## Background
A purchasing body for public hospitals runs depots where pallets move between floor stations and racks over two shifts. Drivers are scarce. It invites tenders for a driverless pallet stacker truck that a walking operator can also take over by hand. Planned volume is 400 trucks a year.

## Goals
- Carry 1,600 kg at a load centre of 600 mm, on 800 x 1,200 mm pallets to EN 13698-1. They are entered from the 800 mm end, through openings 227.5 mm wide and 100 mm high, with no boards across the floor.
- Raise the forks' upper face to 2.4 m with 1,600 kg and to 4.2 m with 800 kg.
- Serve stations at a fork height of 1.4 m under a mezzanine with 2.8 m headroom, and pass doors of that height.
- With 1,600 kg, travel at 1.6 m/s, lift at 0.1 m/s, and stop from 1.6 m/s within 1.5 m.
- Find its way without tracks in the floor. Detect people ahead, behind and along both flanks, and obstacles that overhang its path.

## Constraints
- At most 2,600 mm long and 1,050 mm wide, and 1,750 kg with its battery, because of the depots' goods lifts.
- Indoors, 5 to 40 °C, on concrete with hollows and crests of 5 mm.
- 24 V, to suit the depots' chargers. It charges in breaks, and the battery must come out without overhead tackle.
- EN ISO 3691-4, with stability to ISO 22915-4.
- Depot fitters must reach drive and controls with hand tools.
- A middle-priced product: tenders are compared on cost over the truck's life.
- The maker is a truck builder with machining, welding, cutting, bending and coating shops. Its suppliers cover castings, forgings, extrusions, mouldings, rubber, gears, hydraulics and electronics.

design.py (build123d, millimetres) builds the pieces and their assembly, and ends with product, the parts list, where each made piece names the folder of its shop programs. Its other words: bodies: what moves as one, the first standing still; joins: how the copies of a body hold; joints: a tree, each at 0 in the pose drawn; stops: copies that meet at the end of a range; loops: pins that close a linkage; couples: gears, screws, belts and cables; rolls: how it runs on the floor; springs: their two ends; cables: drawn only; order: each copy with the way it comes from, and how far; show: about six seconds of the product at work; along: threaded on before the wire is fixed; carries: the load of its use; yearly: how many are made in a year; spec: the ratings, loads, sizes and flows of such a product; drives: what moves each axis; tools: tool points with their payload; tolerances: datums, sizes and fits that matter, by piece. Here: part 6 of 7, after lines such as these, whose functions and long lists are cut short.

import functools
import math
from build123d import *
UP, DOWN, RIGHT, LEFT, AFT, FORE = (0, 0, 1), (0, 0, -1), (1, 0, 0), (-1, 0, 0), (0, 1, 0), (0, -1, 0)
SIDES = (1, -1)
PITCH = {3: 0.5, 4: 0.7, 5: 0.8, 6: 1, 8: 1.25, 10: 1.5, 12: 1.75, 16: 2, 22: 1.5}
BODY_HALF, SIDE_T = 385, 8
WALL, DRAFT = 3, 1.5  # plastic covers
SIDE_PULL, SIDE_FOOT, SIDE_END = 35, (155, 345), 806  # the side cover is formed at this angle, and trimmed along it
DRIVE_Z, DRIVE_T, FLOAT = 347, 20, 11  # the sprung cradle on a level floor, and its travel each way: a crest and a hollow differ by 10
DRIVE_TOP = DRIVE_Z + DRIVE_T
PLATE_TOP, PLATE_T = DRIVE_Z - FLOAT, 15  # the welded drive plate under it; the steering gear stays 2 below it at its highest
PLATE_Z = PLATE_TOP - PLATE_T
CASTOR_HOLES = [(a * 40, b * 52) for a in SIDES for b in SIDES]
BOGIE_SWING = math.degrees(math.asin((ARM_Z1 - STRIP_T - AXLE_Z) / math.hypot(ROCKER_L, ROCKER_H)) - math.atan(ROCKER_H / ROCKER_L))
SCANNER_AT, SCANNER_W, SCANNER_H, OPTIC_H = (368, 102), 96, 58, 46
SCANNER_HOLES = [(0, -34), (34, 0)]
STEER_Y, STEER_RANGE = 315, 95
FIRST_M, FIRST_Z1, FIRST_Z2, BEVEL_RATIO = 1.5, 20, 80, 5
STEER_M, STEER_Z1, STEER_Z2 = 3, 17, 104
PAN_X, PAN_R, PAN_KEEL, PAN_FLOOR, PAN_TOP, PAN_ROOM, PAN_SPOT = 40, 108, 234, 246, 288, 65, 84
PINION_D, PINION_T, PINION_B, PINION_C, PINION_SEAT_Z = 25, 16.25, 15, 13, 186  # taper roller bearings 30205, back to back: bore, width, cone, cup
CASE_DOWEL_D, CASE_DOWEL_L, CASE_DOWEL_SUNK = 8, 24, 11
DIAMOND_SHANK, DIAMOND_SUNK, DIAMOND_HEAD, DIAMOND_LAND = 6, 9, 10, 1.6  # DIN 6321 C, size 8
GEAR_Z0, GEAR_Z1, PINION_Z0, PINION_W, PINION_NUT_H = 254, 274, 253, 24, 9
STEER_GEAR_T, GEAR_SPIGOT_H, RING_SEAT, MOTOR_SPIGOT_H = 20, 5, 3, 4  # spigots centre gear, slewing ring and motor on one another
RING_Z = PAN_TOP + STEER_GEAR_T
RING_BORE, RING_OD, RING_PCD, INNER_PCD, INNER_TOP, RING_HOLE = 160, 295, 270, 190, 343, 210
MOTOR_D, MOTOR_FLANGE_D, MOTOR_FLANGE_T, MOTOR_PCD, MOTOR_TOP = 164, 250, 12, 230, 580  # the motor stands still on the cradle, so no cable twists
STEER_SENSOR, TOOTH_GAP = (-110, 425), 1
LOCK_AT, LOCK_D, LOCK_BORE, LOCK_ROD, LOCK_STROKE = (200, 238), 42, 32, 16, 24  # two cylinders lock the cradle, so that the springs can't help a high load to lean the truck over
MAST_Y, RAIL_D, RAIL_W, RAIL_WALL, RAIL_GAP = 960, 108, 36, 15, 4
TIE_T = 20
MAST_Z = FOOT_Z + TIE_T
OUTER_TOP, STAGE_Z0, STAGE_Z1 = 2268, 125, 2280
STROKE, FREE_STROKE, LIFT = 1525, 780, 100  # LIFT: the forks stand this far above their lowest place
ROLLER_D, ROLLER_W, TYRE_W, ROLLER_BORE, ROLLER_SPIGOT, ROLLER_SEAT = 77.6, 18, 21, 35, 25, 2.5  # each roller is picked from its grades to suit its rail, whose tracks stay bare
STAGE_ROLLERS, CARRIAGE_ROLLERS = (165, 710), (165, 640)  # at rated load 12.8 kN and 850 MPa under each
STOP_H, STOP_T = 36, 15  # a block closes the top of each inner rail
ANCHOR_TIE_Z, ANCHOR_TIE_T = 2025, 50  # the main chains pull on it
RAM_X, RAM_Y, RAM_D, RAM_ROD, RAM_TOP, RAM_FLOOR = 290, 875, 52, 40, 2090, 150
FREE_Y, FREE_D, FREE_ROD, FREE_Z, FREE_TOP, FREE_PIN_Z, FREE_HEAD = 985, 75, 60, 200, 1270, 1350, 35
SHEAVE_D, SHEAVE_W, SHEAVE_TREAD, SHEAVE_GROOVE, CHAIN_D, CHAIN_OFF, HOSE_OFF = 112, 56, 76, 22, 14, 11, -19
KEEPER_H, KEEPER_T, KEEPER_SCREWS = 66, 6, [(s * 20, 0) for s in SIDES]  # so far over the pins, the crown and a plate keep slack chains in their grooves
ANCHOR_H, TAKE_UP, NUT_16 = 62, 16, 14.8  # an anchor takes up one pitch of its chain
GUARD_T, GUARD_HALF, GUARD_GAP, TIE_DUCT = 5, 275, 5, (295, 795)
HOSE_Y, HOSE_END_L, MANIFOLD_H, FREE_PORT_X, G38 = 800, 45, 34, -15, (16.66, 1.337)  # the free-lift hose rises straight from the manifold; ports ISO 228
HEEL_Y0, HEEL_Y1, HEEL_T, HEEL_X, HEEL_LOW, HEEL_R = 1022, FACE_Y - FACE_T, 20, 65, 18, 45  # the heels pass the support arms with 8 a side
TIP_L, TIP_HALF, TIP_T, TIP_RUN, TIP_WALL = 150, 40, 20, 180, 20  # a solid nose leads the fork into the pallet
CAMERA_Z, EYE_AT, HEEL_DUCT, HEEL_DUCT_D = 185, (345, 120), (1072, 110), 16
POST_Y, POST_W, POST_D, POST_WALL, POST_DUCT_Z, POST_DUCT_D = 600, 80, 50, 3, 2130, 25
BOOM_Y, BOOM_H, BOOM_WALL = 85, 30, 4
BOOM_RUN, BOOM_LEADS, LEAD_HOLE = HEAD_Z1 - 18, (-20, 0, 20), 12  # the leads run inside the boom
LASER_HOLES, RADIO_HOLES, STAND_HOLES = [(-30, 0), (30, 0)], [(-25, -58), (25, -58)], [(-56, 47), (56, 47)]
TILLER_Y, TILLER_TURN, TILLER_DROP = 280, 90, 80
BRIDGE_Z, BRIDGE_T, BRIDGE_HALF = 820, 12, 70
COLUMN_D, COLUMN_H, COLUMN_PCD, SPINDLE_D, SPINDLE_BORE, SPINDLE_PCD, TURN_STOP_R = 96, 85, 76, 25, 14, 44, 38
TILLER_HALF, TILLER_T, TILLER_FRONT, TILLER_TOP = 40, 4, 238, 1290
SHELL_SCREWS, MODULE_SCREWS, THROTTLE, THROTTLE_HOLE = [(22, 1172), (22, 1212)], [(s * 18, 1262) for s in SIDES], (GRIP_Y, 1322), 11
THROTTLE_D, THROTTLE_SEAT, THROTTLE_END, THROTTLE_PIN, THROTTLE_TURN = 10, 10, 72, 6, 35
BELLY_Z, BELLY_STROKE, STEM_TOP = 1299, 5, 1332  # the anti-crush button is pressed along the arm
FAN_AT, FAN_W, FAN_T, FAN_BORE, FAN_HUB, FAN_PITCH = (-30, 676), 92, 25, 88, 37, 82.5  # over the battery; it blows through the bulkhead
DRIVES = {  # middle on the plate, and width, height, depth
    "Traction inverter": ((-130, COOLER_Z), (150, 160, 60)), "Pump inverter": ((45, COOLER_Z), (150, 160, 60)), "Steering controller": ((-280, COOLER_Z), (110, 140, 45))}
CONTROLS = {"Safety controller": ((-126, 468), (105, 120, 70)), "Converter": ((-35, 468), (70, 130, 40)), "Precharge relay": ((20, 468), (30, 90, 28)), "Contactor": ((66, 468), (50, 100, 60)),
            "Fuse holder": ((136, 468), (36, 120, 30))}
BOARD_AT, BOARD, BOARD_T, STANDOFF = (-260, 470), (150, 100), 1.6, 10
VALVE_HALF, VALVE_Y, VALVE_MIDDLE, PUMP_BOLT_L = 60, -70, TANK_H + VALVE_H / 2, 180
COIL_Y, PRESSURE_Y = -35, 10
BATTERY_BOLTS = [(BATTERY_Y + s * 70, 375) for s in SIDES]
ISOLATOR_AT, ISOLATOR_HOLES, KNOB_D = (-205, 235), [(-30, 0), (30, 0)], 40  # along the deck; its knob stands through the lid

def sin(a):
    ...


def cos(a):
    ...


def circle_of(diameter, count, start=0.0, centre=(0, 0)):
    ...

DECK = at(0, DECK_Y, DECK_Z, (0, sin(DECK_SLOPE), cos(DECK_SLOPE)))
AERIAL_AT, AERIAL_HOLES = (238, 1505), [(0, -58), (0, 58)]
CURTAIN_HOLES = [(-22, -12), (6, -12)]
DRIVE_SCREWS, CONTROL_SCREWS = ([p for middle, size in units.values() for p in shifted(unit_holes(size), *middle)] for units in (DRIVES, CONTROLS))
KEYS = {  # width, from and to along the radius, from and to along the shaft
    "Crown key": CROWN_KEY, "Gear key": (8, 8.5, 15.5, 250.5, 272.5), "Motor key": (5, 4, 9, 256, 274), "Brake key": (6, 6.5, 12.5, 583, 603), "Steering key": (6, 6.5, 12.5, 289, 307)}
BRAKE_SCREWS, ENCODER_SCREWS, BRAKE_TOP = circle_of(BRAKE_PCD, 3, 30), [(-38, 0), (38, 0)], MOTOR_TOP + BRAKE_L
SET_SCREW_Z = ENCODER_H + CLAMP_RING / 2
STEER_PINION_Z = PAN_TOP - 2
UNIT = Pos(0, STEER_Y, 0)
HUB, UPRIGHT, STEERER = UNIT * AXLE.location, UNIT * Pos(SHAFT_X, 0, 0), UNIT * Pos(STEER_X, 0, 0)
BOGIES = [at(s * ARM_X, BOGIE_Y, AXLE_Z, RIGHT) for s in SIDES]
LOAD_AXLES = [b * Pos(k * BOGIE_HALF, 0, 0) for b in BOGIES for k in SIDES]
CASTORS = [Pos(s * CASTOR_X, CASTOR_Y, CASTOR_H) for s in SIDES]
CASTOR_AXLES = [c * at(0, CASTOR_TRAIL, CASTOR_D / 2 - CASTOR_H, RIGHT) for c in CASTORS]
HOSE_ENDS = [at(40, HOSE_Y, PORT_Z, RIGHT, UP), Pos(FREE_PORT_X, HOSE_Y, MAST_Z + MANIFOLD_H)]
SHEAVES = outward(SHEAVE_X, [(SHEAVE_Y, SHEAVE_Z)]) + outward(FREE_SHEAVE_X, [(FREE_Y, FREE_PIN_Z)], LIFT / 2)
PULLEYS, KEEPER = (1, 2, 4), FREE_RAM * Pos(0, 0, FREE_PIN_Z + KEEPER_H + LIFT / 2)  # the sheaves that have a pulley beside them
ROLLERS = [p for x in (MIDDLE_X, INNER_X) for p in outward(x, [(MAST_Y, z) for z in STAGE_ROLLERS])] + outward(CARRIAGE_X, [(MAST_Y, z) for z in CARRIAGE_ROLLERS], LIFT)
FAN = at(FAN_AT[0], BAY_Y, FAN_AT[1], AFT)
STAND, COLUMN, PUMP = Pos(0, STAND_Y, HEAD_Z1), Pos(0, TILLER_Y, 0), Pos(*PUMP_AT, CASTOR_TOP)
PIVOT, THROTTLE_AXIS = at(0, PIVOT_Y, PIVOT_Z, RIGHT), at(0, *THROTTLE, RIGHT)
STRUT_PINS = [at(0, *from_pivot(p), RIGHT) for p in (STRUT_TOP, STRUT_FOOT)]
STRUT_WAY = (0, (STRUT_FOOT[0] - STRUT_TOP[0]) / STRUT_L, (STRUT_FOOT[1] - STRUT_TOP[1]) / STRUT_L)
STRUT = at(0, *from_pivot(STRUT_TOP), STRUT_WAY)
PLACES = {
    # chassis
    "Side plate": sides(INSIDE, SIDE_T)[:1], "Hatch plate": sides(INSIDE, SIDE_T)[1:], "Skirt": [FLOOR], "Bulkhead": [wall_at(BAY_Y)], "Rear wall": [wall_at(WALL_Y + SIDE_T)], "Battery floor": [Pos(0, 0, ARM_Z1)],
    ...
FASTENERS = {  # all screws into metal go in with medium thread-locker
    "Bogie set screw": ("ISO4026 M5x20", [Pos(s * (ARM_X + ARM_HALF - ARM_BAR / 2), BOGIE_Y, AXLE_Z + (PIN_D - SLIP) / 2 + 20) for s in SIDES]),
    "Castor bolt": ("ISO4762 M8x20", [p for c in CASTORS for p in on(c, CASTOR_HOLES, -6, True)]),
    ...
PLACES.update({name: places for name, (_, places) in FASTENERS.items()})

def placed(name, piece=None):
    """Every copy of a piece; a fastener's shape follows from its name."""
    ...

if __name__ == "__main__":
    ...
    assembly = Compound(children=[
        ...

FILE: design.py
        *placed("Bridge bolt"),  # Bridge bolt
        *placed("Column screw"),  # Column screw
        *placed("Turn stop"),  # Turn stop
        *placed("Turn pin"),  # Turn pin
        *placed("Turn sensor screw"),  # Turn sensor screw
        *placed("Yoke screw"),  # Yoke screw
        *placed("Shroud screw"),  # Shroud screw
        *placed("Pitch stop"),  # Pitch stop
        *placed("Upper strut pin"),  # Upper strut pin
        *placed("Lower strut pin"),  # Lower strut pin
        *placed("Pivot set screw"),  # Pivot set screw
        *placed("Throttle pin"),  # Throttle pin
        *placed("Pitch sensor screw"),  # Pitch sensor screw
        *placed("Module screw"),  # Module screw
        *placed("Handle screw"),  # Handle screw
        *placed("Grip screw"),  # Grip screw
        *placed("Pump bolt"),  # Pump bolt
        *placed("Cooler bolt"),  # Cooler bolt
        *placed("Control plate bolt"),  # Control plate bolt
        *placed("Fan screw"),  # Fan screw
        *placed("Controller screw"),  # Controller screw
        *placed("Board screw"),  # Board screw
        *placed("Horn screw"),  # Horn screw
        *placed("Rear scanner screw"),  # Rear scanner screw
        *placed("Battery bolt"),  # Battery bolt
        *placed("Door screw"),  # Door screw
        *placed("Slide screw"),  # Slide screw
        *placed("Isolator screw"),  # Isolator screw
        *placed("Clip screw"),  # Clip screw
        *placed("Cover peg"),  # Cover peg
        *placed("Carrier screw"),  # Carrier screw
        *placed("Deck screw"),  # Deck screw
    ])


# ================================================================ pieces
BLACK, ORANGE, ZINC = "black paint", "#f0571e plastic", "zinc steel"
MADE = {
    ("structural steel S355", BLACK): [
        "Side plate", "Bulkhead", "Rear wall", "Battery floor", "Mast base", "Drive plate", "Castor plate", "Arm bar", "Arm strip", "Arm tip", "Rocker", "Outer rail", "Stage rail", "Mast foot",
        "Outer tie", "Anchor tie", "Stay block", "Stay", "Middle tie", "Tie leg", "Middle crown", "Crown rib", "Sheave lug", "Inner tie", "Inner top tie", "Inner shelf", "Inner yoke", "Roller pin", "Roller plate", "Heel", "Face plate",
        "Carriage top", "Anchor plate", "Fork", "Nut plate", "Ram cap", "Tiller bridge", "Hatch plate", "Drive cradle", "Guide sleeve", "Rail stop", "Fork nose"],
    ("mild steel S235", BLACK): [
        "Skirt", "Front ledge", "Rear tab", "Pod foot", "Pod top", "Pod wall", "Pod cheek", "Pod end", "Bumper beam", "Bumper back", "Backrest hoop", "Backrest bar", "Head frame", "Head cheek",
        "Head post", "Boom", "Boom gusset", "Scanner hood", "Laser stand", "Console floor", "Console rail", "Console bracket", "Tiller hub", "Yoke base", "Yoke cheek", "Right arm half",
        "Left arm half", "Battery lid", "Battery door", "Chain keeper", "Cover carrier", "Pod brow"],
    ("steel DC01", BLACK): ["Console shell", "Console back", "Console lid"],
    ("mild steel S235", ZINC): ["Nose clip", "Side clip", "Brow clip", "Bearing retainer", "Castor shim", "Pad disc"],
    ("steel C45", "steel"): ["Case cover", "Crown spacer", "Pinion spacer", "Steering gear", "Sheave", "Sheave spacer", "Tiller spindle", "Cup spacer", "Spring cap"],
    ("spring steel", BLACK): ["Drive spring"],
    ("alloy steel 42CrMo4", "steel"): ["Wheel shaft", "Bogie pin", "Wheel pin", "Sheave pin", "Crosshead pin", "Guide post"],
    ("stainless steel 303", "stainless steel"): ["Pivot pin"],
    ("case-hardening steel 16MnCr5", "steel"): ["Gear wheel", "Motor pinion", "Steering pinion"],
    ("ductile iron", "dark grey paint"): ["Gear case"],
    ("aluminium 6061-T6", "aluminium"): ["Control plate", "Tiller column"],
    ("aluminium 6063-T6", "aluminium"): ["Cooling plate"],
    ("acetal (POM)", "black plastic"): ["Side pad", "Hose pulley", "Battery slide"],
    ("PC", "clear"): ["Mast guard"],
    ("ABS", ORANGE): ["Nose cover", "Right cover", "Left cover"],
    ("ABS", "#26272a plastic"): ["Top cover", "Slot cover"],
    ("ABS", "black plastic"): ["Right cowl", "Left cowl", "Tiller shroud", "Butterfly"],
    ("PA6-GF30", "black plastic"): ["Handle front", "Handle back"],
    ("FR4", "green"): ["Distribution board"],
}


def tapped(d, points, start, end, plane=Plane.XY, male=False, pitch=None):
    """Threads of a bought unit, in its own frame."""
    return [{"male": male, "d": d, "pitch": pitch or PITCH[d], "from": xyz(plane.location * Pos(x, y, start)), "to": xyz(plane.location * Pos(x, y, end))} for x, y in points]


def xyz(place):
    return [round(v, 3) for v in (place.position if isinstance(place, Location) else place)]


MIDDLE_HOLE = [(0, 0)]
PANEL_THREAD = tapped(22, MIDDLE_HOLE, 0, -13, male=True)
HUB_THREAD = {d: tapped(4, [(0, SET_SCREW_Z)], d / 2 + 6, d / 2, Plane.YZ) for d in (20, SPINDLE_D)}
BOUGHT = [  # as sold; then each of its parts: name, material, finish, grams, threads
    ("load wheel 85 x 68, polyurethane on steel, 800 kg", ("Load wheel", "steel", "#7a5a28 plastic", 1250)),
    ("shim ring 20 x 28 x 2, steel, DIN 988", ("Wheel shim", "steel", "steel", 5)),
    ("shim ring 30 x 42 x 2, steel, DIN 988", ("Sheave shim", "steel", "steel", 11)),
    ("shim ring 30 x 42 x 1, steel, DIN 988", ("Lug shim", "steel", "steel", 5.3)),
    ("double-row cylindrical roller bearing SL04 5006, 30 x 55 x 34, sealed", ("Sheave bearing inner", "steel", "steel", 240), ("Sheave bearing outer", "steel", "steel", 110)),
    ("swivel castor, top plate 126 x 104, 125 x 60 polyurethane, 650 kg", ("Castor top", "steel", ZINC, 800), ("Castor fork", "steel", ZINC, 1450), ("Castor wheel", "steel", "#7a5a28 plastic", 2100)),
    ("drive wheel 230 x 70, polyurethane on cast iron, 5 holes on 78", ("Drive rim", "cast iron", "dark grey paint", 4600), ("Drive tyre", "TPU", "#7a5a28 plastic", 950)),
    ("tapered roller bearing 35 x 72 x 18.25, type 30207 J2", ("Taper cup", "steel", "steel", 120), ("Taper cone", "steel", "steel", 220)),
    ("tapered roller bearing 25 x 52 x 16.25, type 30205", ("Pinion bearing outer", "steel", "steel", 50), ("Pinion bearing inner", "steel", "steel", 100)),
    ("shim ring 25 x 35 x 0.5, steel, DIN 988", ("Pinion shim", "steel", "steel", 1.8)),
    ("shim ring 35 x 45 x 0.5, steel, DIN 988", ("Crown shim", "steel", "steel", 2.4)),
    ("self-locking slotted shaft nut M25 x 1.5", ("Pinion nut", "steel", ZINC, 38, tapped(PINION_D, MIDDLE_HOLE, 0, PINION_NUT_H, pitch=1.5))),
    ("wrapped composite bush 40 x 44 x 40", ("Guide bush", "steel", "tin-plated steel", 79)),
    ("wrapped composite bush 20 x 23 x 10", ("Bogie bush", "steel", "tin-plated steel", 7.5)),
    ("press-in glide pad, head 14 x 2, stem 8, acetal", ("Glide pad", "acetal (POM)", "black plastic", 0.9)),
    ("rotary shaft seal 45 x 62 x 8, type A, nbr", ("Wheel seal", "rubber NBR", "black rubber", 22)),
    ("rotary shaft seal 20 x 35 x 7, type A, nbr", ("Motor seal", "rubber NBR", "black rubber", 8)),
    ("rotary shaft seal 50 x 72 x 8, type A, nbr", ("Nose seal", "rubber NBR", "black rubber", 30)),
    ("screw plug DIN 908 M10 x 1 with sealing ring", ("Oil plug", "steel", ZINC, 7, tapped(10, MIDDLE_HOLE, 0, -8, male=True, pitch=1))),
    ("gearbox breather valve M10 x 1, 0.2 bar", ("Breather", "brass", "brass", 15, tapped(10, MIDDLE_HOLE, 0, -8, male=True, pitch=1))),
    ("spiral bevel reducer set 7:35, lapped pair, 500 N m peak", ("Crown wheel", "steel", "steel", 1700),
     ("Bevel pinion", "steel", "steel", 490, tapped(PINION_D, MIDDLE_HOLE, GEAR_Z1 + PINION_NUT_H + 2, GEAR_Z1 - 3, male=True, pitch=1.5))),
    *((f"parallel key {w} x {x1 - x0:g} x {z1 - z0} with round ends, DIN 6885", (name, "steel C45", "steel", round(w * (x1 - x0) * (z1 - z0) * 0.0073))) for name, (w, x0, x1, z0, z1) in KEYS.items()),
    (f"diamond locating pin DIN 6321 C, {CASE_DOWEL_D} x {DIAMOND_HEAD}, shank {DIAMOND_SHANK} n6, hardened", ("Diamond pin", "steel", "steel", 4)),
    ("shaft end washer 13 x 44 x 3, DIN 440", ("Shaft washer", "steel", ZINC, 33)),
    ("shaft end washer 6.6 x 28 x 3", ("Pinion washer", "steel", ZINC, 14)),
    ("shaft circlip DIN 471 25 x 1.2, groove 23.9 x 1.3", ("Spindle circlip", "spring steel", "blackened steel", 2)),
    ("shaft circlip DIN 471 30 x 1.5, groove 28.6 x 1.6", ("Sheave circlip", "spring steel", "blackened steel", 3.3)),
    ("shaft circlip DIN 471 14 x 1, groove 13.4 x 1.1", ("Motor circlip", "spring steel", "blackened steel", 0.7)),
    ("four-point slewing ring bearing 160 x 295 x 42, sealed, with centring faces", ("Slewing outer", "steel", "steel", 7200, tapped(10, circle_of(RING_PCD, 8, 22.5), DRIVE_Z + RING_SEAT, RING_Z + 4)), ("Slewing inner", "steel", "steel", 6900)),
    ("three-phase traction motor 24 V 2.5 kW 3300 rpm, with sensor bearing and thermistor",
     ("Motor stator", "aluminium", "aluminium", 18000, tapped(6, BRAKE_SCREWS, MOTOR_TOP, MOTOR_TOP - 14)), ("Motor rotor", "steel", "steel", 8000)),
    ("spring-applied brake 32 N m set to 23, 24 V 40 W, bore 20", ("Brake body", "steel", ZINC, 5200, tapped(4, ENCODER_SCREWS, BRAKE_TOP, BRAKE_TOP - 10)), ("Brake disc", "steel", "steel", 450)),
    ("two-channel safety encoder 24 V, hollow shaft 20", ("Encoder case", "aluminium", "black plastic", 110), ("Encoder hub", "steel", "steel", 65, HUB_THREAD[20])),
    ("planetary gear motor 24 V 400 W 40:1 with multi-turn absolute encoder", ("Gearmotor case", "steel", BLACK, 4900), ("Gearmotor shaft", "steel", "steel", 480, tapped(6, MIDDLE_HOLE, STEER_PINION_Z + 1, STEER_PINION_Z + 17))),
    ("two-channel gear tooth sensor 24 V, M12 x 1", ("Steering sensor", "brass", "nickel", 45, tapped(12, MIDDLE_HOLE, DRIVE_TOP, RING_Z + TOOTH_GAP, male=True, pitch=1))),
    ("mast guide roller bearing 35 x 77.6 x 21, sealed, in grades of 0.3 on the diameter", ("Roller inner", "steel", "steel", 125), ("Roller tyre", "steel", "steel", 470)),
    (f"hydraulic plunger cylinder {RAM_ROD} x {STROKE}, 200 bar, with hose-break valve",
     ("Ram barrel", "steel", BLACK, 11500), ("Ram plunger", "steel", "chrome", 21000, tapped(12, MIDDLE_HOLE, STAGE_Z1, STAGE_Z1 - 28))),
    (f"hydraulic plunger cylinder {FREE_ROD} x {FREE_STROKE}, 200 bar, with hose-break valve", ("Free barrel", "steel", BLACK, 13000),
     ("Free plunger", "steel", "chrome", 26600, tapped(8, KEEPER_SCREWS, FREE_PIN_Z + KEEPER_H, FREE_PIN_Z + KEEPER_H - 18))),
    *((f"leaf chain anchor M16 x {plate + 53} with pin, for BL534", (name, "steel", "blackened steel", grams, tapped(16, MIDDLE_HOLE, NUT_16 + TAKE_UP, -plate - 19, male=True)))
      for name, plate, grams in (("Chain anchor", TIE_T, 220), ("Long anchor", ANCHOR_TIE_T, 270))),
    ("shoulder screw ISO 7379 12 x 16, M10", ("Shoulder screw", "steel", "blackened steel", 40, tapped(10, MIDDLE_HOLE, 0, -16, male=True))),
    ("hydraulic manifold with four G3/8 ports, 250 bar", ("Distributor", "steel", ZINC, 2000, [t for port in HOSE_ENDS for t in tapped(G38[0], MIDDLE_HOLE, 0, -14, Plane(port), pitch=G38[1])])),
    ("straight swaged hose end G3/8 for DN8, with sealing ring", ("Hose end", "steel", ZINC, 85, tapped(G38[0], MIDDLE_HOLE, 0, -12, male=True, pitch=G38[1]))),
    (f"hydraulic locking block cylinder {LOCK_BORE}/{LOCK_ROD} x {LOCK_STROKE}, 10 kN, with seat valve 24 V 12 W, shut without current, and a switch that proves it shut", ("Lock body", "steel", ZINC, 1650),
     ("Lock rod", "steel", "chrome", 250, tapped(12, MIDDLE_HOLE, PLATE_TOP - DRIVE_TOP, PLATE_TOP - DRIVE_TOP - 16, male=True))),
    ("hydraulic power pack 24 V 6 kW, 12 l/min, 180 bar, 9.5 l tank, with relief, check and lowering valves, speed sensor and thermistor", ("Oil tank", "HDPE", "white plastic", 8200),
     ("Pump unit", "steel", BLACK, 26000, tapped(14, [(PRESSURE_Y, VALVE_MIDDLE)], -VALVE_HALF, 12 - VALVE_HALF, Plane.YZ, pitch=1.5))),
    ("two-channel pressure sensor 24 V, 250 bar, M14 x 1.5", ("Pressure sensor", "stainless steel 304", "stainless steel", 130, tapped(14, MIDDLE_HOLE, 0, -10, male=True, pitch=1.5))),
    ("lithium-ion traction battery 24 V 300 Ah, 500 A, 800 A for 10 s, in a steel tray, with protection, thermistors, plug and charging socket",
     ("Battery", "steel", "dark grey paint", 220000, tapped(10, BATTERY_BOLTS, -BODY_HALF, 20 - BODY_HALF, Plane.YZ))),
    ("emergency battery disconnect switch 24 V 600 A", ("Isolator body", "PA6", "black plastic", 850, tapped(6, ISOLATOR_HOLES, 0, -12)), ("Isolator knob", "PA6", "#d8261c plastic", 30)),
    ("motor inverter 24 V 350 A with sensor and thermistor inputs, fan output, 50 A fused tap and safe torque off", ("Traction inverter", "aluminium", "black plastic", 2100)),
    ("motor inverter 24 V 400 A with sensor and thermistor inputs, valve output and safe torque off", ("Pump inverter", "aluminium", "black plastic", 2300)),
    ("steering motor controller 24 V 50 A with safe torque off", ("Steering controller", "aluminium", "black plastic", 800)),
    ("safety controller 24 V with CAN, 40 inputs, 8 outputs of 2 A", ("Safety controller", "PC", "yellow plastic", 550)),
    ("isolated DC converter 24 V to 24 V 360 W with remote on/off", ("Converter", "aluminium", "aluminium", 600)),
    ("main contactor 24 V 600 A with coil economiser and mirror contact", ("Contactor", "PA6", "black plastic", 650)),
    ("precharge relay 24 V 10 A with resistor 10 ohm 50 W", ("Precharge relay", "aluminium", "aluminium", 90)),
    ("axial fan 92 x 92 x 25, 24 V 3 W, 87 m3/h", ("Fan frame", "PBT-GF30", "black plastic", 60), ("Fan rotor", "PBT-GF30", "black plastic", 35)),
    ("covered holder with main fuse 500 A and control fuse 20 A", ("Fuse holder", "PA6", "black plastic", 160)),
    ("navigation computer 24 V 40 W with CAN, Ethernet, and input and output module", ("Computer", "aluminium", "aluminium", 1700)),
    ("horn 24 V 1 A", ("Horn", "steel", BLACK, 180)),
    ("safety laser scanner 24 V 5 W, 270 degrees", ("Corner scanner", "aluminium", BLACK, 900, tapped(5, SCANNER_HOLES, 0, -12)), ("Corner window", "PC", "#15181a plastic", 250),
     ("Corner display", "PC", "#d6ecb4 plastic", 2)),
    ("obstacle laser scanner 24 V 5 W", ("Curtain scanner", "aluminium", BLACK, 450, [t for s in SIDES for t in tapped(5, CURTAIN_HOLES, s * SCANNER_W / 2, s * (SCANNER_W / 2 - 10), Plane.YZ)]),
     ("Curtain window", "PC", "#15181a plastic", 130)),
    ("compact safety laser scanner 24 V 4 W", ("Rear scanner", "aluminium", BLACK, 600)),
    ("navigation laser scanner 24 V 10 W, 360 degrees", ("Laser case", "aluminium", BLACK, 1000, tapped(5, LASER_HOLES, 0, 12)), ("Laser window", "PC", "#a3182a plastic", 200)),
    ("wireless client radio 24 V 6 W", ("Radio", "aluminium", BLACK, 350, tapped(4, RADIO_HOLES, 0, -10))),
    ("panel aerial 2.4 and 5 GHz", ("Aerial", "ABS", "grey plastic", 120, tapped(4, AERIAL_HOLES, 0, 10))),
    ("LED warning beacon 24 V 10 W", ("Beacon base", "PC", "black plastic", 150), ("Beacon dome", "PC", "clear", 200)),
    ("blue LED warning spotlight 24 V 9 W", ("Spot case", "aluminium", BLACK, 600), ("Spot lens", "PC", "#d8dde2 plastic", 40)),
    ("touch display 7 inch 24 V 6 W", ("Display case", "PC", "black plastic", 480), ("Display glass", "glass", "#4f9a2c plastic", 40)),
    ("lit push button 22 mm 24 V, with ring nut", ("Push button", "PC", "white plastic", 35, PANEL_THREAD)),
    ("amber LED indicator lamp 22 mm 24 V 1 W", ("Indicator", "PC", "#f57a1e plastic", 35, PANEL_THREAD)),
    ("white LED status lamp 22 mm 24 V 1 W", ("Status lamp", "PC", "white plastic", 30, PANEL_THREAD)),
    ("emergency stop button 22 mm, two break contacts 24 V 3 A", ("Stop button body", "PA6", "yellow plastic", 50, PANEL_THREAD), ("Stop button head", "PA6", "#d8261c plastic", 25)),
    ("key switch 22 mm 24 V 3 A, with its key", ("Key switch", "PA6", "black plastic", 45, PANEL_THREAD), ("Switch key", "brass", "nickel", 15)),
    ("open grommet for a 28 hole in 6 plate, epdm", ("Skirt grommet", "rubber EPDM", "black rubber", 4)),
    ("open grommet for a 40 hole in 2 sheet, epdm", ("Console grommet", "rubber EPDM", "black rubber", 4)),
    *((f"open grommet for a {hole} hole in {wall} plate, epdm", (name, "rubber EPDM", "black rubber", grams)) for name, hole, wall, grams in (
        ("Heel grommet", HEEL_DUCT_D, HEEL_T, 3), ("Post grommet", POST_DUCT_D, POST_WALL, 2), ("Lead grommet", LEAD_HOLE, POST_WALL, 0.7), ("Boom grommet", LEAD_HOLE, BOOM_WALL, 0.8))),
    ("grommet strip for 10 plate, epdm, cut to length", ("Bulkhead edging", "rubber EPDM", "black rubber", 7)),
    ("grommet strip for 8 plate, epdm, cut to length", ("Wall edging", "rubber EPDM", "black rubber", 18)),
    ("blanking plug for a 40 hole, epdm", ("Blanking plug", "rubber EPDM", "black rubber", 11)),
    ("rubber foot with stud 20 x 10, M6 x 15, 17 kg", ("Buffer stud", "zinc steel", ZINC, 5.79, tapped(6, MIDDLE_HOLE, 0, 15, male=True)), ("Cover buffer", "rubber", "black rubber", 2.72)),
    *((f"flanged compression limiter for M6, {length} long", (name, "steel", "blackened steel", 2)) for name, length in (("Cover sleeve", WALL), ("Guard sleeve", GUARD_T))),
    ("panel ring nut M22 x 1.5", ("Panel nut", "PA6", "black plastic", 2, tapped(22, MIDDLE_HOLE, 0, 6))),
    ("draw-wire encoder 24 V, 5 m, CANopen", ("Height encoder", "aluminium", "aluminium", 600)),
    ("magnetic safety switch 24 V", ("Mast switch", "PBT-GF30", "black plastic", 40)),
    ("coded magnet for the safety switch, 10 mm range", ("Switch magnet", "PBT-GF30", "black plastic", 40)),
    ("3D pallet camera 24 V 10 W with Ethernet and four switch inputs", ("Pallet camera", "aluminium", BLACK, 500)),
    ("photoelectric pallet switch 24 V", ("Pallet switch", "PBT-GF30", "black plastic", 70)),
    ("photoelectric fork-tip sensor 24 V, M12 x 1, range 400", ("Tip sensor", "brass", "nickel", 30, tapped(12, MIDDLE_HOLE, 0, TIP_WALL - 1, male=True, pitch=1))),
    ("two-channel angle sensor 24 V, hollow shaft 25", ("Turn sensor case", "PA6", "black plastic", 70), ("Turn sensor hub", "steel", "steel", 75, HUB_THREAD[SPINDLE_D])),
    ("contactless angle sensor 24 V", ("Pitch sensor", "PA6", "black plastic", 30)),
    ("flanged composite bush 15 x 17 x 9, flange 23", ("Pivot bush", "steel", "tin-plated steel", 5)),
    ("gas spring 6/15 with eyes for 8 mm pins, stroke 40, length 145, 400 N", ("Strut tube", "steel", BLACK, 50), ("Strut rod", "steel", "chrome", 25)),
    ("spacer sleeve 8.2 x 12 x 38.6, nylon", ("Upper sleeve", "PA6", "black plastic", 3)),
    ("spacer sleeve 8.2 x 12 x 32.6, nylon", ("Lower sleeve", "PA6", "black plastic", 2)),
    ("tiller switch module 24 V with throttle, anti-crush button, and lift, lower and horn keys", ("Switch module", "PA6", "black plastic", 260, tapped(4, MODULE_SCREWS, -TILLER_FRONT - TILLER_T, -254, Plane.XZ)),
     ("Key pad", "silicone", "dark grey plastic", 40), ("Belly button", "PA6", "#e8321e plastic", 90), ("Throttle shaft", "steel", "steel", 90)),
    ("hexagon standoff M3 x 10, male and female, brass", ("Board standoff", "brass", "brass", 2, tapped(3, MIDDLE_HOLE, 0, -6, male=True) + tapped(3, MIDDLE_HOLE, STANDOFF, 3))),
]
STANDARD = {"Cover O-ring": "ORING 130x3", "Pivot magnet": "MAGNET 6x3", **{name: size for name, (size, _) in FASTENERS.items()},
            **{f"{name} bearing {ring}": f"BEARING {size}" for name, size in (("Load", 6204), ("Column", 6005)) for ring in ("inner", "outer")}}
PIECES = {
    **{name: {"folder": name.lower().replace(" ", "_"), "material": material, "finish": finish} for (material, finish), names in MADE.items() for name in names},
    **{name: {"bought": sold, "material": material, "finish": finish, "grams": grams, **({"threads": threads[0]} if threads else {})}
       for sold, *parts in BOUGHT for name, material, finish, grams, *threads in parts},
    **{name: {"bought": size} for name, size in STANDARD.items()},
    "Pallet": {"bought": "pallet EN 13698-1, 800 x 1200", "material": "pine", "finish": "pine", "grams": 24000, "prop": True},
    "Sheet stack": {"bought": "strapped stack of plastic sheets", "material": "PP", "finish": "grey plastic", "grams": 30000, "prop": True},
}
for name in ("Stay foot bolt", "Stay head bolt", "Stay foot dowel", "Stay head dowel", "Console bolt", "Bumper bolt", "Scanner screw", "Deck screw", "Display screw", "Console lid screw", "Handle screw", "Grip screw", "Module screw", "Guard screw",
             "Door screw", "Battery bolt", "Isolator screw"):
    PIECES[name]["finish"] = "blackened steel"
for name in ("Spindle circlip", "Sheave circlip", "Motor circlip"):
    PIECES[name]["flexible"] = True


# ================================================================ bodies and joins
def copies(*names):
    """Every copy of the pieces named; "Piece 1 3" picks some."""
    found = []
    for name in names:
        piece = name.rstrip("0123456789 ")
        found += [f"{piece}-{k}" for k in name[len(piece):].split() or range(1, len(PLACES[piece]) + 1)]
    return found


def among(numbers, *names):
    return [f"{name}-{k}" for name in names for k in numbers]


def joined(how, piece, *others):
    """Joins a piece's copies to those of each other piece; the shorter list is shared out in even runs."""
    lists = [(copies(piece), copies(other)) for other in others]
    return [[a[k * len(a) // max(len(a), len(b))], b[k * len(b) // max(len(a), len(b))], how] for a, b in lists for k in range(max(len(a), len(b)))]


ROLLER_PARTS, SHEAVE_PARTS, ANCHOR_PARTS = ("Roller pin", "Side pad", "Pad disc", "Pad screw", "Pad lock screw", "Roller inner"), ("Sheave bearing inner", "Sheave shim", "Sheave spacer"), ("Anchor nut", "Anchor lock nut")
ROLLER_HOSTS, SHEAVE_HOSTS = ["middle stage"] * 4 + ["inner stage"] * 4 + ["carriage"] * 4, ["middle stage"] * 2 + ["crosshead"] * 2
HANDS = ("right", "left")
BODIES = {
    "frame": copies("Bulkhead"),
    "cradle": copies("Drive cradle", "Guide post", "Post bolt", "Slewing outer", "Ring bolt", "Gearmotor case", "Gearmotor bolt", "Steering sensor", "Motor stator", "Motor seal", "Motor bolt",
                     "Lock body", "Lock bolt", "Brake body", "Brake screw", "Encoder case", "Encoder screw"),
    "steering unit": copies("Gear case", "Case cover", "Cover O-ring", "Oil plug", "Wheel seal", "Taper cup", "Pinion bearing outer", "Cup spacer", "Bearing retainer", "Retainer screw", "Cover bolt",
                            "Steering gear", "Case dowel", "Diamond pin", "Case bolt", "Slewing inner", "Inner ring bolt", "Nose seal", "Breather"),
    "drive wheel": copies("Wheel shaft", "Taper cone", "Crown key", "Crown shim", "Crown wheel", "Crown spacer", "Shaft washer", "Shaft screw", "Drive rim", "Drive tyre", "Wheel stud", "Wheel nut"),
    "pinion shaft": copies("Bevel pinion", "Pinion shim", "Pinion bearing inner", "Pinion spacer", "Gear key", "Gear wheel", "Pinion nut"),
    "rotor": copies("Motor rotor", "Motor key", "Motor pinion", "Motor circlip", "Brake key", "Brake disc", "Encoder hub", "Hub set screw 1"),
    "steering shaft": copies("Gearmotor shaft", "Steering key", "Steering pinion", "Pinion washer", "Pinion screw"),
    "middle stage": copies("Stage rail 1 2", "Middle tie", "Tie leg", "Middle crown", "Crown rib", "Sheave lug", "Lug shim", "Sheave pin", "Ram plunger", "Plunger screw", "Switch magnet", "Switch screw 3 4", "Glide pad 5 6 7 8")
    + among(range(1, 5), *ROLLER_PARTS, "Sheave circlip") + among((1, 2), *SHEAVE_PARTS),
    "inner stage": copies("Stage rail 3 4", "Inner tie", "Inner top tie", "Inner shelf", "Inner yoke", "Free barrel", "Free ram screw", "Ram cap", "Cap screw", "Chain anchor 1 2 3 4", "Rail stop", "Rail stop screw")
    + among(range(5, 9), *ROLLER_PARTS) + among(range(3, 7), *ANCHOR_PARTS),
    "crosshead": copies("Free plunger", "Crosshead pin", "Sheave circlip 5 6", "Chain keeper", "Keeper screw") + among((3, 4), *SHEAVE_PARTS),
    "carriage": copies("Roller plate", "Heel", "Face plate", "Carriage top", "Anchor plate", "Fork", "Backrest hoop", "Backrest bar", "Pallet camera", "Camera screw", "Pallet switch", "Pallet switch screw",
                       "Fork nose", "Tip sensor", "Heel grommet", "Chain anchor 5 6", "Pallet", "Sheet stack") + among(range(9, 13), *ROLLER_PARTS) + among((7, 8), *ANCHOR_PARTS),
    **{f"roller {k}": [f"Roller tyre-{k}"] for k in range(1, 13)},
    **{f"sheave {k}": among([k], "Sheave", "Sheave bearing outer") for k in range(1, 5)},
    **{f"pulley {n}": [f"Hose pulley-{n}"] for n in range(1, len(PULLEYS) + 1)},
    **{f"{hand} bogie": among((2 * k - 1, 2 * k), "Rocker", "Bogie bush", "Wheel pin") + among(range(4 * k - 3, 4 * k + 1), "Load bearing inner", "Wheel shim") for k, hand in enumerate(HANDS, 1)},
    **{f"load wheel {k}": [f"Load wheel-{k}", *among((2 * k - 1, 2 * k), "Load bearing outer")] for k in range(1, 5)},
    **{f"{hand} castor": [f"Castor fork-{k}"] for k, hand in enumerate(HANDS, 1)},
    **{f"{hand} castor wheel": [f"Castor wheel-{k}"] for k, hand in enumerate(HANDS, 1)},
    "turret": copies("Tiller spindle", "Spindle circlip", "Column bearing inner", "Turn sensor hub", "Hub set screw 2", "Yoke base", "Yoke cheek", "Yoke screw", "Turn pin", "Tiller shroud", "Shroud screw",
                     "Pivot bush", "Pitch stop", "Upper strut pin", "Upper sleeve", "Pitch sensor", "Pitch sensor screw"),
    "tiller": copies("Right arm half", "Left arm half", "Tiller hub", "Pivot pin", "Pivot magnet", "Pivot set screw", "Lower strut pin", "Lower sleeve", "Switch module", "Key pad", "Module screw",
                     "Handle front", "Handle back", "Handle screw", "Grip screw"),
    "throttle": copies("Throttle shaft", "Butterfly", "Throttle pin"),
    "belly button": copies("Belly button"),
    "fan": copies("Fan rotor"),
    "strut tube": copies("Strut tube"),
    "strut rod": copies("Strut rod"),
}
JOINS = [
    # chassis and bumper
    *(join for k, side in enumerate(("Side plate", "Hatch plate"), 1) for join in joined(
        "weld", side, "Bulkhead", "Skirt", "Rear wall", "Battery floor", "Mast base", "Drive plate", f"Castor plate {k}", "Front ledge", f"Rear tab {k}", f"Nut plate {k}")),
    *joined("weld", "Guide sleeve", "Castor plate", "Drive plate"), *joined("weld", "Bulkhead", "Front ledge"),
    *joined("weld", "Skirt", "Nut plate 3 4"), *joined("weld", "Bulkhead", "Drive plate", "Castor plate", "Battery floor", "Arm bar"), *joined("weld", "Rear wall", "Battery floor", "Mast base"),
    *joined("weld", "Arm bar", "Mast base", "Battery floor", "Arm tip", "Arm strip 1 3", "Arm strip 2 4"),
    *joined("weld", "Bumper beam", "Bumper back", "Pod foot", "Pod cheek"), *joined("weld", "Pod cheek", "Pod foot", "Pod top", "Pod wall", "Pod brow"),
    *joined("weld", "Pod foot", "Pod wall", "Pod end"), *joined("weld", "Pod top", "Pod brow", "Pod end"),
    # mast and carriage
    *joined("weld", "Outer rail", "Mast foot", "Outer tie", "Anchor tie", "Stay block"),
    *joined("weld", "Stage rail 1 2", "Tie leg", "Middle crown"), *joined("weld", "Middle tie", "Tie leg 1 2 3", "Tie leg 4 5 6"), *joined("weld", "Middle crown", "Crown rib", "Sheave lug"),
    *joined("weld", "Stage rail 3 4", "Inner tie 1", "Inner tie 2", "Inner tie 3", "Inner top tie", "Inner shelf", "Inner yoke"), *joined("weld", "Inner tie 1", "Inner shelf"), *joined("weld", "Inner tie 3", "Inner yoke"),
    *joined("weld", "Stage rail", "Roller pin 1 2 3 4 5 6 7 8"), *joined("weld", "Roller plate", "Roller pin 9 10 11 12"),

    *joined("weld", "Face plate", "Roller plate", "Heel", "Carriage top", "Anchor plate"), *joined("weld", "Carriage top", "Heel", "Roller plate", "Backrest hoop"),
    *joined("weld", "Fork", "Heel 1 2", "Heel 3 4", "Fork nose"), *joined("weld", "Anchor plate", "Heel 3 4"), *joined("weld", "Backrest hoop", "Backrest bar"),
    # head, console and tiller
    *joined("weld", "Head frame", "Head post", "Head cheek 1", "Head cheek 2"), *joined("weld", "Boom", "Head post", "Head frame 2", "Boom gusset", "Scanner hood"), *joined("weld", "Head post", "Boom gusset"),
    *joined("weld", "Console shell", "Console floor", "Console back", "Console rail"), *joined("weld", "Console floor", "Console back", "Console bracket"), *joined("weld", "Console back", "Console rail"),
    *joined("weld", "Yoke base", "Yoke cheek"), *joined("weld", "Right arm half", "Left arm half", "Tiller hub"), *joined("weld", "Left arm half", "Tiller hub"),
    # bearings, pins and seals
    *joined("press", "Wheel pin", "Load bearing inner"), *joined("press", "Load wheel", "Load bearing outer"), *joined("press", "Wheel pin", "Rocker"), *joined("press", "Wheel pin", "Rocker 2 1 4 3"),
    *joined("press", "Rocker", "Bogie bush"),
    *joined("press", "Roller pin", "Roller inner", "Side pad"), *joined("press", "Sheave", "Sheave bearing outer"), *joined("press", "Sheave pin", "Sheave bearing inner 1 2"),
    *joined("press", "Sheave pin", "Sheave lug"),  # a light drive fit: it is the circlips that hold the pin
    *joined("press", "Crosshead pin", "Free plunger", "Sheave bearing inner 3 4"),
    *joined("press", "Gear case", "Taper cup 1", "Wheel seal", "Pinion bearing outer", "Case dowel", "Diamond pin"), *joined("press", "Case cover", "Taper cup 2"), *joined("press", "Wheel shaft", "Taper cone"),
    *joined("press", "Case cover", "Cover O-ring"),  # it is stretched into its groove
    *joined("glue", "Castor plate", "Tie rod"),  # thread-locker in the tapped hole, besides the nut underneath
    *joined("press", "Pump unit", "Oil tank"),  # the power pack's maker clamps the tank to its spigot
    *joined("press", "Bevel pinion", "Pinion bearing inner"), *joined("press", "Motor stator", "Motor seal"), *joined("press", "Drive plate", "Cover peg 1 2"), *joined("press", "Cover carrier", "Cover peg 3 4"),
    *joined("press", "Steering gear", "Nose seal"), *joined("press", "Mast base", "Mast dowel"), *joined("press", "Guide sleeve", "Guide bush 1 2", "Guide bush 3 4"),
    *joined("press", "Stay", "Stay foot dowel", "Stay head dowel"), *joined("press", "Outer rail", "Glide pad 1 2 3 4"), *joined("press", "Stage rail 1 2", "Glide pad 5 6 7 8"),
    *joined("press", "Tiller column", "Column bearing outer", "Turn stop"), *joined("press", "Tiller spindle", "Column bearing inner"),
    *joined("press", "Yoke base", "Turn pin"), *joined("press", "Yoke cheek", "Pivot bush 2 1", "Pitch stop", "Upper strut pin"),
    *joined("press", "Lower strut pin", "Right arm half", "Left arm half"), *joined("press", "Throttle shaft", "Throttle pin"), *joined("glue", "Pivot pin", "Pivot magnet"),
    *joined("snap", "Skirt", "Skirt grommet", "Blanking plug"), *joined("snap", "Console back", "Console grommet"), *joined("snap", "Bulkhead", "Bulkhead edging"), *joined("snap", "Rear wall", "Wall edging"),
    *joined("snap", "Heel", "Heel grommet"), *joined("snap", "Head post", "Post grommet", "Lead grommet"), *joined("snap", "Boom", "Boom grommet"),
    # covers and load
    *joined("glue", "Beacon base", "Beacon dome"),  # the beacon is sold sealed
    *joined("glue", "Nose cover", "Nose clip", "Brow clip"), *joined("glue", "Right cover", "Side clip 1"), *joined("glue", "Left cover", "Side clip 2"),
    *joined("rests", "Pallet", "Fork"), *joined("rests", "Sheet stack", "Pallet"),
]


# ================================================================ joints
def hinge(name, host, body, place, **more):
    """Turns about a place's own z."""
    return {"name": name, "type": "hinge", "on": host, "moves": body, "at": xyz(place), "axis": [round(v, 6) for v in Plane(place).z_dir], **more}


def slide(name, host, body, point, travel, axis=UP):
    return {"name": name, "type": "slide", "on": host, "moves": body, "at": list(point), "axis": list(axis), "range": travel}


STRUT_TRAVEL = 30  # the middle of its stroke of 40
JOINTS = [
    slide("suspension", "frame", "cradle", (0, STEER_Y, PLATE_Z), [-FLOAT, FLOAT]),
    hinge("steering", "cradle", "steering unit", UNIT * Pos(0, 0, 330), range=[-STEER_RANGE, STEER_RANGE]),
    hinge("steering pinion", "cradle", "steering shaft", STEERER * Pos(0, 0, DRIVE_Z + 20)),
    hinge("traction", "steering unit", "drive wheel", HUB),
    hinge("bevel pinion", "steering unit", "pinion shaft", UPRIGHT * Pos(0, 0, PAN_FLOOR - 30)),
    hinge("motor", "steering unit", "rotor", UNIT * Pos(0, 0, 465)),
    slide("mast lift", "frame", "middle stage", (0, MAST_Y, 400), [0, STROKE]),
    slide("inner lift", "middle stage", "inner stage", (0, MAST_Y, 400), [0, STROKE]),
    slide("free lift", "inner stage", "crosshead", (0, FREE_Y, FREE_TOP), [-LIFT / 2, FREE_STROKE - LIFT / 2]),
    slide("forks", "inner stage", "carriage", (0, MAST_Y, 500), [-LIFT, 2 * FREE_STROKE - LIFT]),
    *(hinge(f"roller {k}", host, f"roller {k}", place * Pos(0, 0, ROLLER_SEAT + ROLLER_W / 2)) for k, (host, place) in enumerate(zip(ROLLER_HOSTS, ROLLERS), 1)),
    *(hinge(f"sheave {k}", host, f"sheave {k}", place) for k, (host, place) in enumerate(zip(SHEAVE_HOSTS, SHEAVES), 1)),
    *(hinge(f"pulley {n}", SHEAVE_HOSTS[k - 1], f"pulley {n}", SHEAVES[k - 1] * Pos(0, 0, HOSE_OFF)) for n, k in enumerate(PULLEYS, 1)),
    *(hinge(f"{hand} bogie", "frame", f"{hand} bogie", place, range=[-round(BOGIE_SWING, 2), round(BOGIE_SWING, 2)], holds_by="load") for hand, place in zip(HANDS, BOGIES)),
    *(hinge(f"load wheel {k + 1}", f"{HANDS[k // 2]} bogie", f"load wheel {k + 1}", place) for k, place in enumerate(LOAD_AXLES)),
    *(hinge(f"{hand} castor", "frame", f"{hand} castor", place * Pos(0, 0, -14)) for hand, place in zip(HANDS, CASTORS)),
    *(hinge(f"{hand} castor wheel", f"{hand} castor", f"{hand} castor wheel", place) for hand, place in zip(HANDS, CASTOR_AXLES)),
    hinge("tiller turn", "frame", "turret", COLUMN * Pos(0, 0, BRIDGE_Z + COLUMN_H / 2), range=[-TILLER_TURN, TILLER_TURN], holds_by="hand"),
    hinge("tiller pitch", "turret", "tiller", PIVOT, range=[0, TILLER_DROP], holds_by="hand"),  # let go, the gas spring lifts it to its upper stop
    hinge("throttle", "tiller", "throttle", THROTTLE_AXIS, range=[-THROTTLE_TURN, THROTTLE_TURN], holds_by="hand"),  # its stops and its return spring are inside the module
    {**slide("belly button", "tiller", "belly button", (0, 267.5, BELLY_Z + 15), [0, BELLY_STROKE], DOWN), "holds_by": "hand"},  # its spring and its contacts are inside the module
    hinge("fan", "frame", "fan", FAN * Pos(0, 0, FAN_T / 2)),
    hinge("strut eye", "turret", "strut tube", STRUT_PINS[0], range=[-20, 20]),
    slide("strut", "strut tube", "strut rod", xyz(STRUT * Pos(0, 0, 70)), [-STRUT_TRAVEL, 0], STRUT_WAY),
]
STOPS = [
    {"joint": "suspension", "at": -FLOAT, "between": ["Drive cradle-1", "Drive plate-1"]},
    {"joint": "suspension", "at": FLOAT, "between": ["Guide post-1", "Bump nut-1"]},
    *({"joint": "belly button", "at": end, "between": ["Belly button-1", "Switch module-1"]} for end in (0, BELLY_STROKE)),
    *({"joint": "mast lift", "at": end, "between": ["Ram plunger-1", "Ram barrel-1"]} for end in (0, STROKE)),
    *({"joint": "free lift", "at": end - LIFT / 2, "between": ["Free plunger-1", "Free barrel-1"]} for end in (0, FREE_STROKE)),
    # the rams end the strokes; these stops stand a few millimetres beyond, for forks that come to rest on a beam
    {"joint": "forks", "at": round(STAGE_Z1 - STOP_H - CARRIAGE_ROLLERS[1] - ROLLER_D / 2 - LIFT, 1), "between": ["Roller tyre-10", "Rail stop-1"]},
    {"joint": "inner lift", "at": round(STAGE_Z1 - STAGE_ROLLERS[1] - ROLLER_D / 2, 1), "between": ["Roller tyre-6", "Middle crown-1"]},
    {"joint": "inner lift", "at": (MAST_Z - STAGE_Z0) / 2, "between": ["Stage rail-3", "Mast foot-1"]},  # the stage travels twice its joint's way; as its chains stretch, it comes to stand on its rails
    *({"joint": f"{hand} bogie", "at": s * round(BOGIE_SWING, 2), "between": [f"Rocker-{2 * k}", other]}
      for k, hand in enumerate(HANDS, 1) for s, other in ((1, f"Arm tip-{k}"), (-1, f"Arm strip-{2 * k - 1}"))),
    *({"joint": "tiller turn", "at": s * TILLER_TURN, "between": ["Turn pin-1", f"Turn stop-{k}"]} for k, s in enumerate(SIDES, 1)),
    *({"joint": "tiller pitch", "at": end, "between": ["Right arm half-1", "Pitch stop-1"]} for end in (0, TILLER_DROP)),
]
COUPLES = [
    {"follows": "steering pinion", "drive": "steering", "ratio": -STEER_Z2 / STEER_Z1, "between": ["Steering pinion-1", "Steering gear-1"]},
    {"follows": "bevel pinion", "drive": "traction", "ratio": BEVEL_RATIO, "between": ["Bevel pinion-1", "Crown wheel-1"], "unit": True},  # bought as a lapped pair without a case, and drawn to its pitch cones without teeth
    {"follows": "motor", "drive": "bevel pinion", "ratio": -FIRST_Z2 / FIRST_Z1, "between": ["Motor pinion-1", "Gear wheel-1"]},
    {"follows": "inner lift", "drive": "mast lift", "ratio": 1, "cable": True},  # two leaf chains, drawn round
    {"follows": "forks", "drive": "free lift", "ratio": 2, "cable": True},  # two leaf chains, drawn round
]


# ================================================================ order of assembly
def put(names, way=None, travel=1000):
    step = {"put": [c for name in names.split(", ") for c in ([name] if name[0] == "@" else copies(name))]}
    return [{**step, "from": list(way), "travel": travel} if way else step]


def by_path(names, *moves):
    return [{**put(names)[0], "path": [list(m) for m in moves]}]


def fit(*names, travel=100, sense=1):
    """Each copy comes in along its own z."""
    steps = []
    for name in names:
        ways = {}
        for copy in copies(name):
            piece, number = copy.rsplit("-", 1)
            ways.setdefault(tuple(round(sense * v, 5) + 0 for v in Plane(PLACES[piece][int(number) - 1]).z_dir), []).append(copy)
        steps += [{"put": found, "from": list(way), "travel": travel} for way, found in ways.items()]
    return steps


def group(name, *steps):
    return [{"group": name, "steps": [step for some in steps for step in some]}]


def numbered(name, numbers):
    return f"{name} {' '.join(map(str, numbers))}"


def bearings(name, numbers):
    """Both rings together, along their own z."""
    return [{**step, "put": step["put"] + [c.replace("inner", "outer") for c in step["put"]]} for step in fit(numbered(f"{name} bearing inner", numbers))]


def rollers(numbers):
    wheels = [{**step, "put": step["put"] + [c.replace("inner", "tyre") for c in step["put"]]} for step in fit(numbered("Roller inner", numbers))]
    return fit(numbered("Roller pin", numbers)) + wheels + fit(*(numbered(name, numbers) for name in ("Pad disc", "Side pad", "Pad screw", "Pad lock screw")))


def anchors(numbers):
    """Each anchor gets its lock nut, goes through its plate, and gets the nut that carries it."""
    studs = copies("Long anchor", "Chain anchor")
    return [step for k in numbers for step in group(f"anchor {k}", [{"put": [studs[k - 1]]}], fit(f"Anchor lock nut {k}", sense=-1))
            + put(f"@anchor {k}", UP, 100) + fit(f"Anchor nut {k}", sense=-1, travel=45)]


def sheave(k):
    pulley = fit(f"Hose pulley {PULLEYS.index(k) + 1}", sense=-1) if k in PULLEYS else []
    return group(f"sheave {k}", put(f"Sheave {k}"), bearings("Sheave", [k]), fit(f"Sheave spacer {k}", sense=-1), pulley)


def bogie(k):
    wheels = (2 * k - 1, 2 * k)
    axles = [group(f"load wheel {w}", put(f"Load wheel {w}"), bearings("Load", (2 * w - 1, 2 * w)), fit(f"Wheel pin {w}"), fit(f"Wheel shim {2 * w - 1} {2 * w}")) for w in wheels]
    rockers = [group(f"rocker {n}", put(f"Rocker {n}"), fit(f"Bogie bush {n}", travel=30)) for n in wheels]
    return [*axles[0], *axles[1], *rockers[0], *rockers[1],
            *group(f"bogie {k}", put(f"@rocker {2 * k}"), *(put(f"@load wheel {w}", RIGHT, 100) for w in wheels), put(f"@rocker {2 * k - 1}", RIGHT, 100)),
            *put(f"@bogie {k}", DOWN, 100), *fit(f"Bogie pin {k}", travel=140, sense=SIDES[k - 1])]


ORDER = [
    # the chassis is welded up
    *put("Bulkhead"), *put("Side plate", RIGHT), *put("Hatch plate", LEFT), *put("Drive plate", FORE), *put("Castor plate", DOWN), *put("Guide sleeve", UP), *put("Skirt", FORE), *put("Battery floor", UP), *put("Rear wall", UP),
    *put("Mast base", AFT), *put("Arm bar", DOWN), *put("Arm strip 1 3, Arm tip", DOWN), *put("Arm strip 2 4", DOWN), *put("Front ledge, Rear tab", UP), *fit("Nut plate", sense=-1, travel=40),
    *fit("Skirt grommet", "Bulkhead edging", "Wall edging", travel=30), *fit("Cover peg 1 2"), *fit("Guide bush 1 2", "Guide bush 3 4", travel=200), *put("Battery slide", LEFT), *fit("Slide screw"),
    *bogie(1), *bogie(2), *fit("Bogie set screw"), *put("Castor shim 2 4", DOWN, 200), *put("Castor shim 1 3", DOWN, 200), *put("Castor top, Castor fork, Castor wheel", DOWN, 200),
    *(step for k, (x, y) in enumerate(2 * CASTOR_HOLES, 1) for step in by_path(f"Castor bolt {k}", (0, 0, -25), (x / 2, 0, 0), (0, 0, -200))),
    # controls
    *group("controls", put("Control plate"), fit(*CONTROLS, numbered("Controller screw", range(len(DRIVE_SCREWS) + 1, len(PLACES["Controller screw"]) + 1)), "Board standoff", "Distribution board", "Board screw")),
    *by_path("@controls", (0, -90, 0), (0, 0, 600)), *fit("Control plate bolt", "Horn", "Horn screw"), *by_path("Fan frame, Fan rotor", (0, 60, 0), (0, 0, 300)), *fit("Fan screw", travel=60),
    *by_path("Isolator body, Isolator knob", xyz(Plane(DECK).z_dir * -55), (120, 20, 0), (0, 0, 300)), *fit("Isolator screw"),
    # drive and steering unit
    *group("pinion shaft", put("Bevel pinion"), fit("Pinion shim"), put("Pinion bearing inner 1, Pinion bearing outer 1", UP, 110), fit("Pinion spacer", "Cup spacer"), bearings("Pinion", [2])),
    *group("case cover", put("Case cover"), fit("Taper cup 2", "Oil plug 1"), put("Cover O-ring", LEFT, 40)),
    *group("wheel shaft", put("Wheel shaft"), fit("Wheel stud", sense=-1)),
    *group("drive unit", put("Gear case"), fit("Wheel seal", "Taper cup 1", travel=150), put("@wheel shaft", LEFT, 200), fit("Taper cone 1", "Crown shim", travel=150),
           by_path("Crown key", (0, 8, 0), (120, 0, 0)), fit("Crown wheel", "Crown spacer", travel=150), put("Taper cone 2", RIGHT), fit("Shaft washer", "Shaft screw"),
           put("@pinion shaft", UP, 200), put("@case cover", RIGHT), fit("Cover bolt", "Bearing retainer", "Retainer screw"), by_path("Gear key", (8, 0, 0), (0, 0, 60)),
           fit("Gear wheel", "Pinion nut", "Case dowel", "Diamond pin", "Steering gear", "Case bolt", "Oil plug 2", "Breather"), put("Nose seal", UP), put("Drive rim, Drive tyre", LEFT), fit("Wheel nut")),
    *group("cradle", put("Drive cradle"), put("Slewing outer, Slewing inner", DOWN, 100), fit("Ring bolt")), *put("@cradle", UP), *fit("Guide post", "Post bolt", travel=250),
    *fit("Tie rod", travel=500), *fit("Tie rod nut", travel=20), *fit("Bump nut 1 2", "Bump nut 3 4", travel=200), *put("Lock body, Lock rod", UP), *fit("Lock bolt"),
    *put("@drive unit", DOWN, 400), *fit("Inner ring bolt"),
    *group("drives", put("Cooling plate"), fit(*DRIVES, numbered("Controller screw", range(1, len(DRIVE_SCREWS) + 1)))), *by_path("@drives", (0, -90, 0), (0, 0, 600)), *fit("Cooler bolt"),
    *group("motor", put("Motor stator, Motor rotor"), fit("Motor seal"), put("Motor key, Brake key", RIGHT, 120), fit("Motor pinion", "Motor circlip", sense=-1),
           put("Brake disc, Brake body", UP), fit("Brake screw"), put("Encoder case, Encoder hub", UP), fit("Encoder screw", "Hub set screw 1")),
    *put("@motor", UP), *fit("Motor bolt"),
    *group("gearmotor", put("Gearmotor case, Gearmotor shaft"), put("Steering key", RIGHT, 60), fit("Steering pinion", "Pinion washer", sense=-1), fit("Pinion screw")),
    *put("@gearmotor", UP), *fit("Gearmotor bolt", "Steering sensor"), *fit("Drive spring", "Spring cap", "Spring nut 1 2", "Spring nut 3 4", travel=280),
    # power pack and tiller column
    *group("power pack", put("Oil tank, Pump unit"), fit("Pressure sensor")), *put("@power pack", UP), *fit("Pump bolt", travel=200),
    *group("column", put("Tiller column"), fit("Turn stop"), bearings("Column", [2]), put("Column bearing inner 1, Column bearing outer 1", DOWN, 50), fit("Tiller spindle", travel=150),
           put("Spindle circlip", DOWN, 50), put("Tiller bridge", DOWN, 200), fit("Column screw"), put("Turn sensor case, Turn sensor hub", DOWN, 50), fit("Turn sensor screw", "Hub set screw 2")),
    *by_path("@column", (0, -90, 0), (0, 0, 300)), *fit("Bridge bolt"),
    *group("carrier", put("Cover carrier"), fit("Cover peg 3 4"), put("Buffer stud, Cover buffer", UP, 50)), *put("@carrier", UP), *fit("Carrier screw"),
    # carriage and mast
    *group("carriage", put("Face plate"), put("Roller plate, Heel", FORE), put("Anchor plate", FORE), put("Fork", AFT, 1300), put("Fork nose", DOWN, 100), put("Carriage top", UP), put("Backrest hoop", UP), put("Backrest bar", AFT),
           rollers(range(9, 13)), anchors((7, 8)), fit("Heel grommet", travel=30), fit("Pallet camera", "Camera screw", "Pallet switch", "Pallet switch screw"), fit("Tip sensor", travel=40, sense=-1)),
    *(step for k in range(1, 5) for step in sheave(k)),
    *group("free ram", put("Free barrel, Free plunger"), fit("Crosshead pin", travel=200)),
    *group("inner stage", put("Stage rail 3 4"), put("Inner tie, Inner top tie", FORE), put("Inner shelf, Inner yoke", FORE), rollers(range(5, 9)), anchors(range(3, 7)), put("@free ram", AFT), fit("Free ram screw"),
           put("Ram cap", AFT), fit("Cap screw"), put("@carriage", UP, 2300), fit("Rail stop", travel=60, sense=-1), fit("Rail stop screw"),
           *(by_path(f"@sheave {k}", (70 * s, 0, 0), (0, 300, 0)) for k, s in zip((3, 4), SIDES)), fit("Sheave shim 3 4", "Sheave circlip 5 6", travel=40), fit("Chain keeper", "Keeper screw")),
    *group("middle stage", put("Stage rail 1 2"), put("Tie leg", FORE), put("Middle tie", FORE), put("Middle crown", UP), put("Crown rib", UP), put("Sheave lug", DOWN, 100), rollers(range(1, 5)), fit("Glide pad 5 6 7 8", "Switch magnet", "Switch screw 3 4"),
           put("@sheave 1, @sheave 2", FORE), put("Sheave shim 1 2, Lug shim", FORE), fit("Sheave pin", travel=120), fit("Sheave circlip 1 2 3 4", travel=20), put("@inner stage", DOWN, 2300)),
    *group("mast", put("Mast foot"), put("Outer rail", UP), put("Outer tie, Anchor tie", FORE), put("Stay block 1", RIGHT), put("Stay block 2", LEFT), anchors((1, 2)), fit("Glide pad 1 2 3 4"),
           *(by_path(f"Ram barrel {k}, Ram plunger {k}", (-150 * s, 0, 0), (0, 300, 0)) for k, s in enumerate(SIDES, 1)),
           fit("Ram screw", "Shoulder screw", "Distributor", "Distributor screw", "Hose end", "Height encoder", "Height encoder screw", "Mast switch", "Switch screw 1 2"),
           put("@middle stage", UP, 2300), fit("Plunger screw")),
    *put("@mast", AFT, 1500), *fit("Mast bolt", travel=760), *fit("Mast dowel", travel=60), *by_path("Rear scanner", (0, 0, 2), (0, 400, 0)), *fit("Rear scanner screw", travel=30),
    # covers
    *(step for k, hand in ((1, "Right"), (2, "Left")) for step in group(f"{hand} cover", put(f"{hand} cover"), put(f"Side clip {k}", AFT, 100))),
    *by_path("@Right cover, @Left cover", (0, 0, 15), (0, -1000 * cos(SIDE_PULL), 1000 * sin(SIDE_PULL))), *fit("Slot cover"),
    *fit(*(numbered(name, range(3, 9)) for name in ("Cover sleeve", "Deck screw"))),
    *put("Stay 1", RIGHT), *put("Stay 2", LEFT), *fit("Stay foot bolt", "Stay head bolt", "Stay foot dowel", "Stay head dowel"),
    # bumper
    *group("bumper", put("Bumper beam"), put("Bumper back", AFT), put("Pod foot", DOWN), put("Pod cheek", UP), put("Pod wall, Pod brow", FORE), put("Pod end", AFT), put("Pod top", UP),
           *(by_path(f"Corner scanner {k}, Corner window {k}, Corner display {k}", (0, 0, -2), (0, 150, 0), (-200 * s, 0, 0)) for k, s in enumerate(SIDES, 1)),
           fit("Scanner screw"), put("Right cowl, Left cowl", UP), fit("Cowl screw", travel=200)),
    *put("@bumper", FORE), *fit("Bumper bolt", "Blanking plug"),
    # guard, console and head
    *group("guard", put("Mast guard"), fit("Aerial", "Aerial screw", "Guard sleeve")), *by_path("@guard", (0, -20, 0), (0, -300, 300)), *fit("Guard screw"),
    *group("console", put("Console floor"), put("Console back", AFT), put("Console rail", UP), put("Console shell", FORE), put("Console bracket", DOWN), fit("Console grommet"), put("Display case, Display glass", FORE),
           fit("Display screw"), fit("Display nut", travel=60), fit("Push button", "Indicator", "Status lamp"), *(put(f"Stop button body {k}, Stop button head {k}", (s, 0, 0)) for k, s in enumerate(SIDES, 1)),
           put("Key switch, Switch key", FORE), fit("Console side screw"), *(by_path(numbered("Console side nut", range(k, k + 4)), (-120 * s, 0, 0), (0, 0, 200)) for k, s in zip((1, 5), SIDES)),
           *(by_path(f"Panel nut {k}", xyz(Plane(p).z_dir * -70), (0, 0, 200)) for k, p in enumerate(PLACES["Panel nut"], 1)),
           fit("Computer", "Computer screw", "Console lid", "Console lid screw", travel=250)),
    *put("@console", FORE), *fit("Console bolt"),
    *group("laser", put("Laser stand"), put("Laser case, Laser window", UP), fit("Laser screw"), put("Radio", FORE), fit("Radio screw")),
    *group("head", put("Head frame 1"), put("Head post, Head cheek", UP), put("Head frame 2", UP), put("Boom", FORE), put("Boom gusset", DOWN), put("Scanner hood", DOWN),
           fit("Post grommet", "Boom grommet"), *(by_path(f"Lead grommet {k}", (0, 10, 0), (-x, 15, 0), (0, 0, 100)) for k, x in enumerate(BOOM_LEADS, 1)),
           fit("Hood screw"), fit("Hood nut", travel=30), put("Curtain scanner, Curtain window", DOWN), fit("Curtain screw"), put("Beacon base, Beacon dome", UP), put("Spot case, Spot lens", UP), fit("Beacon screw", "Spot screw"), put("@laser", UP), fit("Stand screw")),
    *put("@head", UP), *fit("Head bolt"),
    # tiller
    *group("tiller arm", put("Right arm half"), put("Left arm half", LEFT), fit("Tiller hub"), put("Switch module, Key pad, Belly button, Throttle shaft", UP), fit("Module screw"),
           put("Handle front", FORE), fit("Handle screw"), put("Handle back", AFT), fit("Grip screw", "Butterfly", "Throttle pin"), put("Strut tube, Strut rod", AFT), put("Lower sleeve", AFT), fit("Lower strut pin")),
    *group("yoke", put("Yoke base"), put("Yoke cheek", UP), fit("Turn pin", sense=-1)), *put("@yoke", UP), *fit("Yoke screw"), *put("Tiller shroud", UP), *fit("Shroud screw"),
    *(step for k, s in enumerate(SIDES, 1) for step in by_path(f"Pivot bush {k}", (20 * s, 0, 0), (0, -100, 0))),
    *group("pivot", put("Pivot pin"), fit("Pivot magnet")), *put("@tiller arm", FORE), *put("@pivot", RIGHT, 120), *fit("Pivot set screw"),
    *put("Upper sleeve", AFT, 80), *fit("Upper strut pin", travel=120), *fit("Pitch stop", "Pitch sensor", "Pitch sensor screw"),
    # what comes off for service goes on last
    *group("nose", put("Nose cover"), put("Nose clip, Brow clip", AFT, 100)), *put("@nose", UP, 1200), *fit("Clip screw", travel=600),
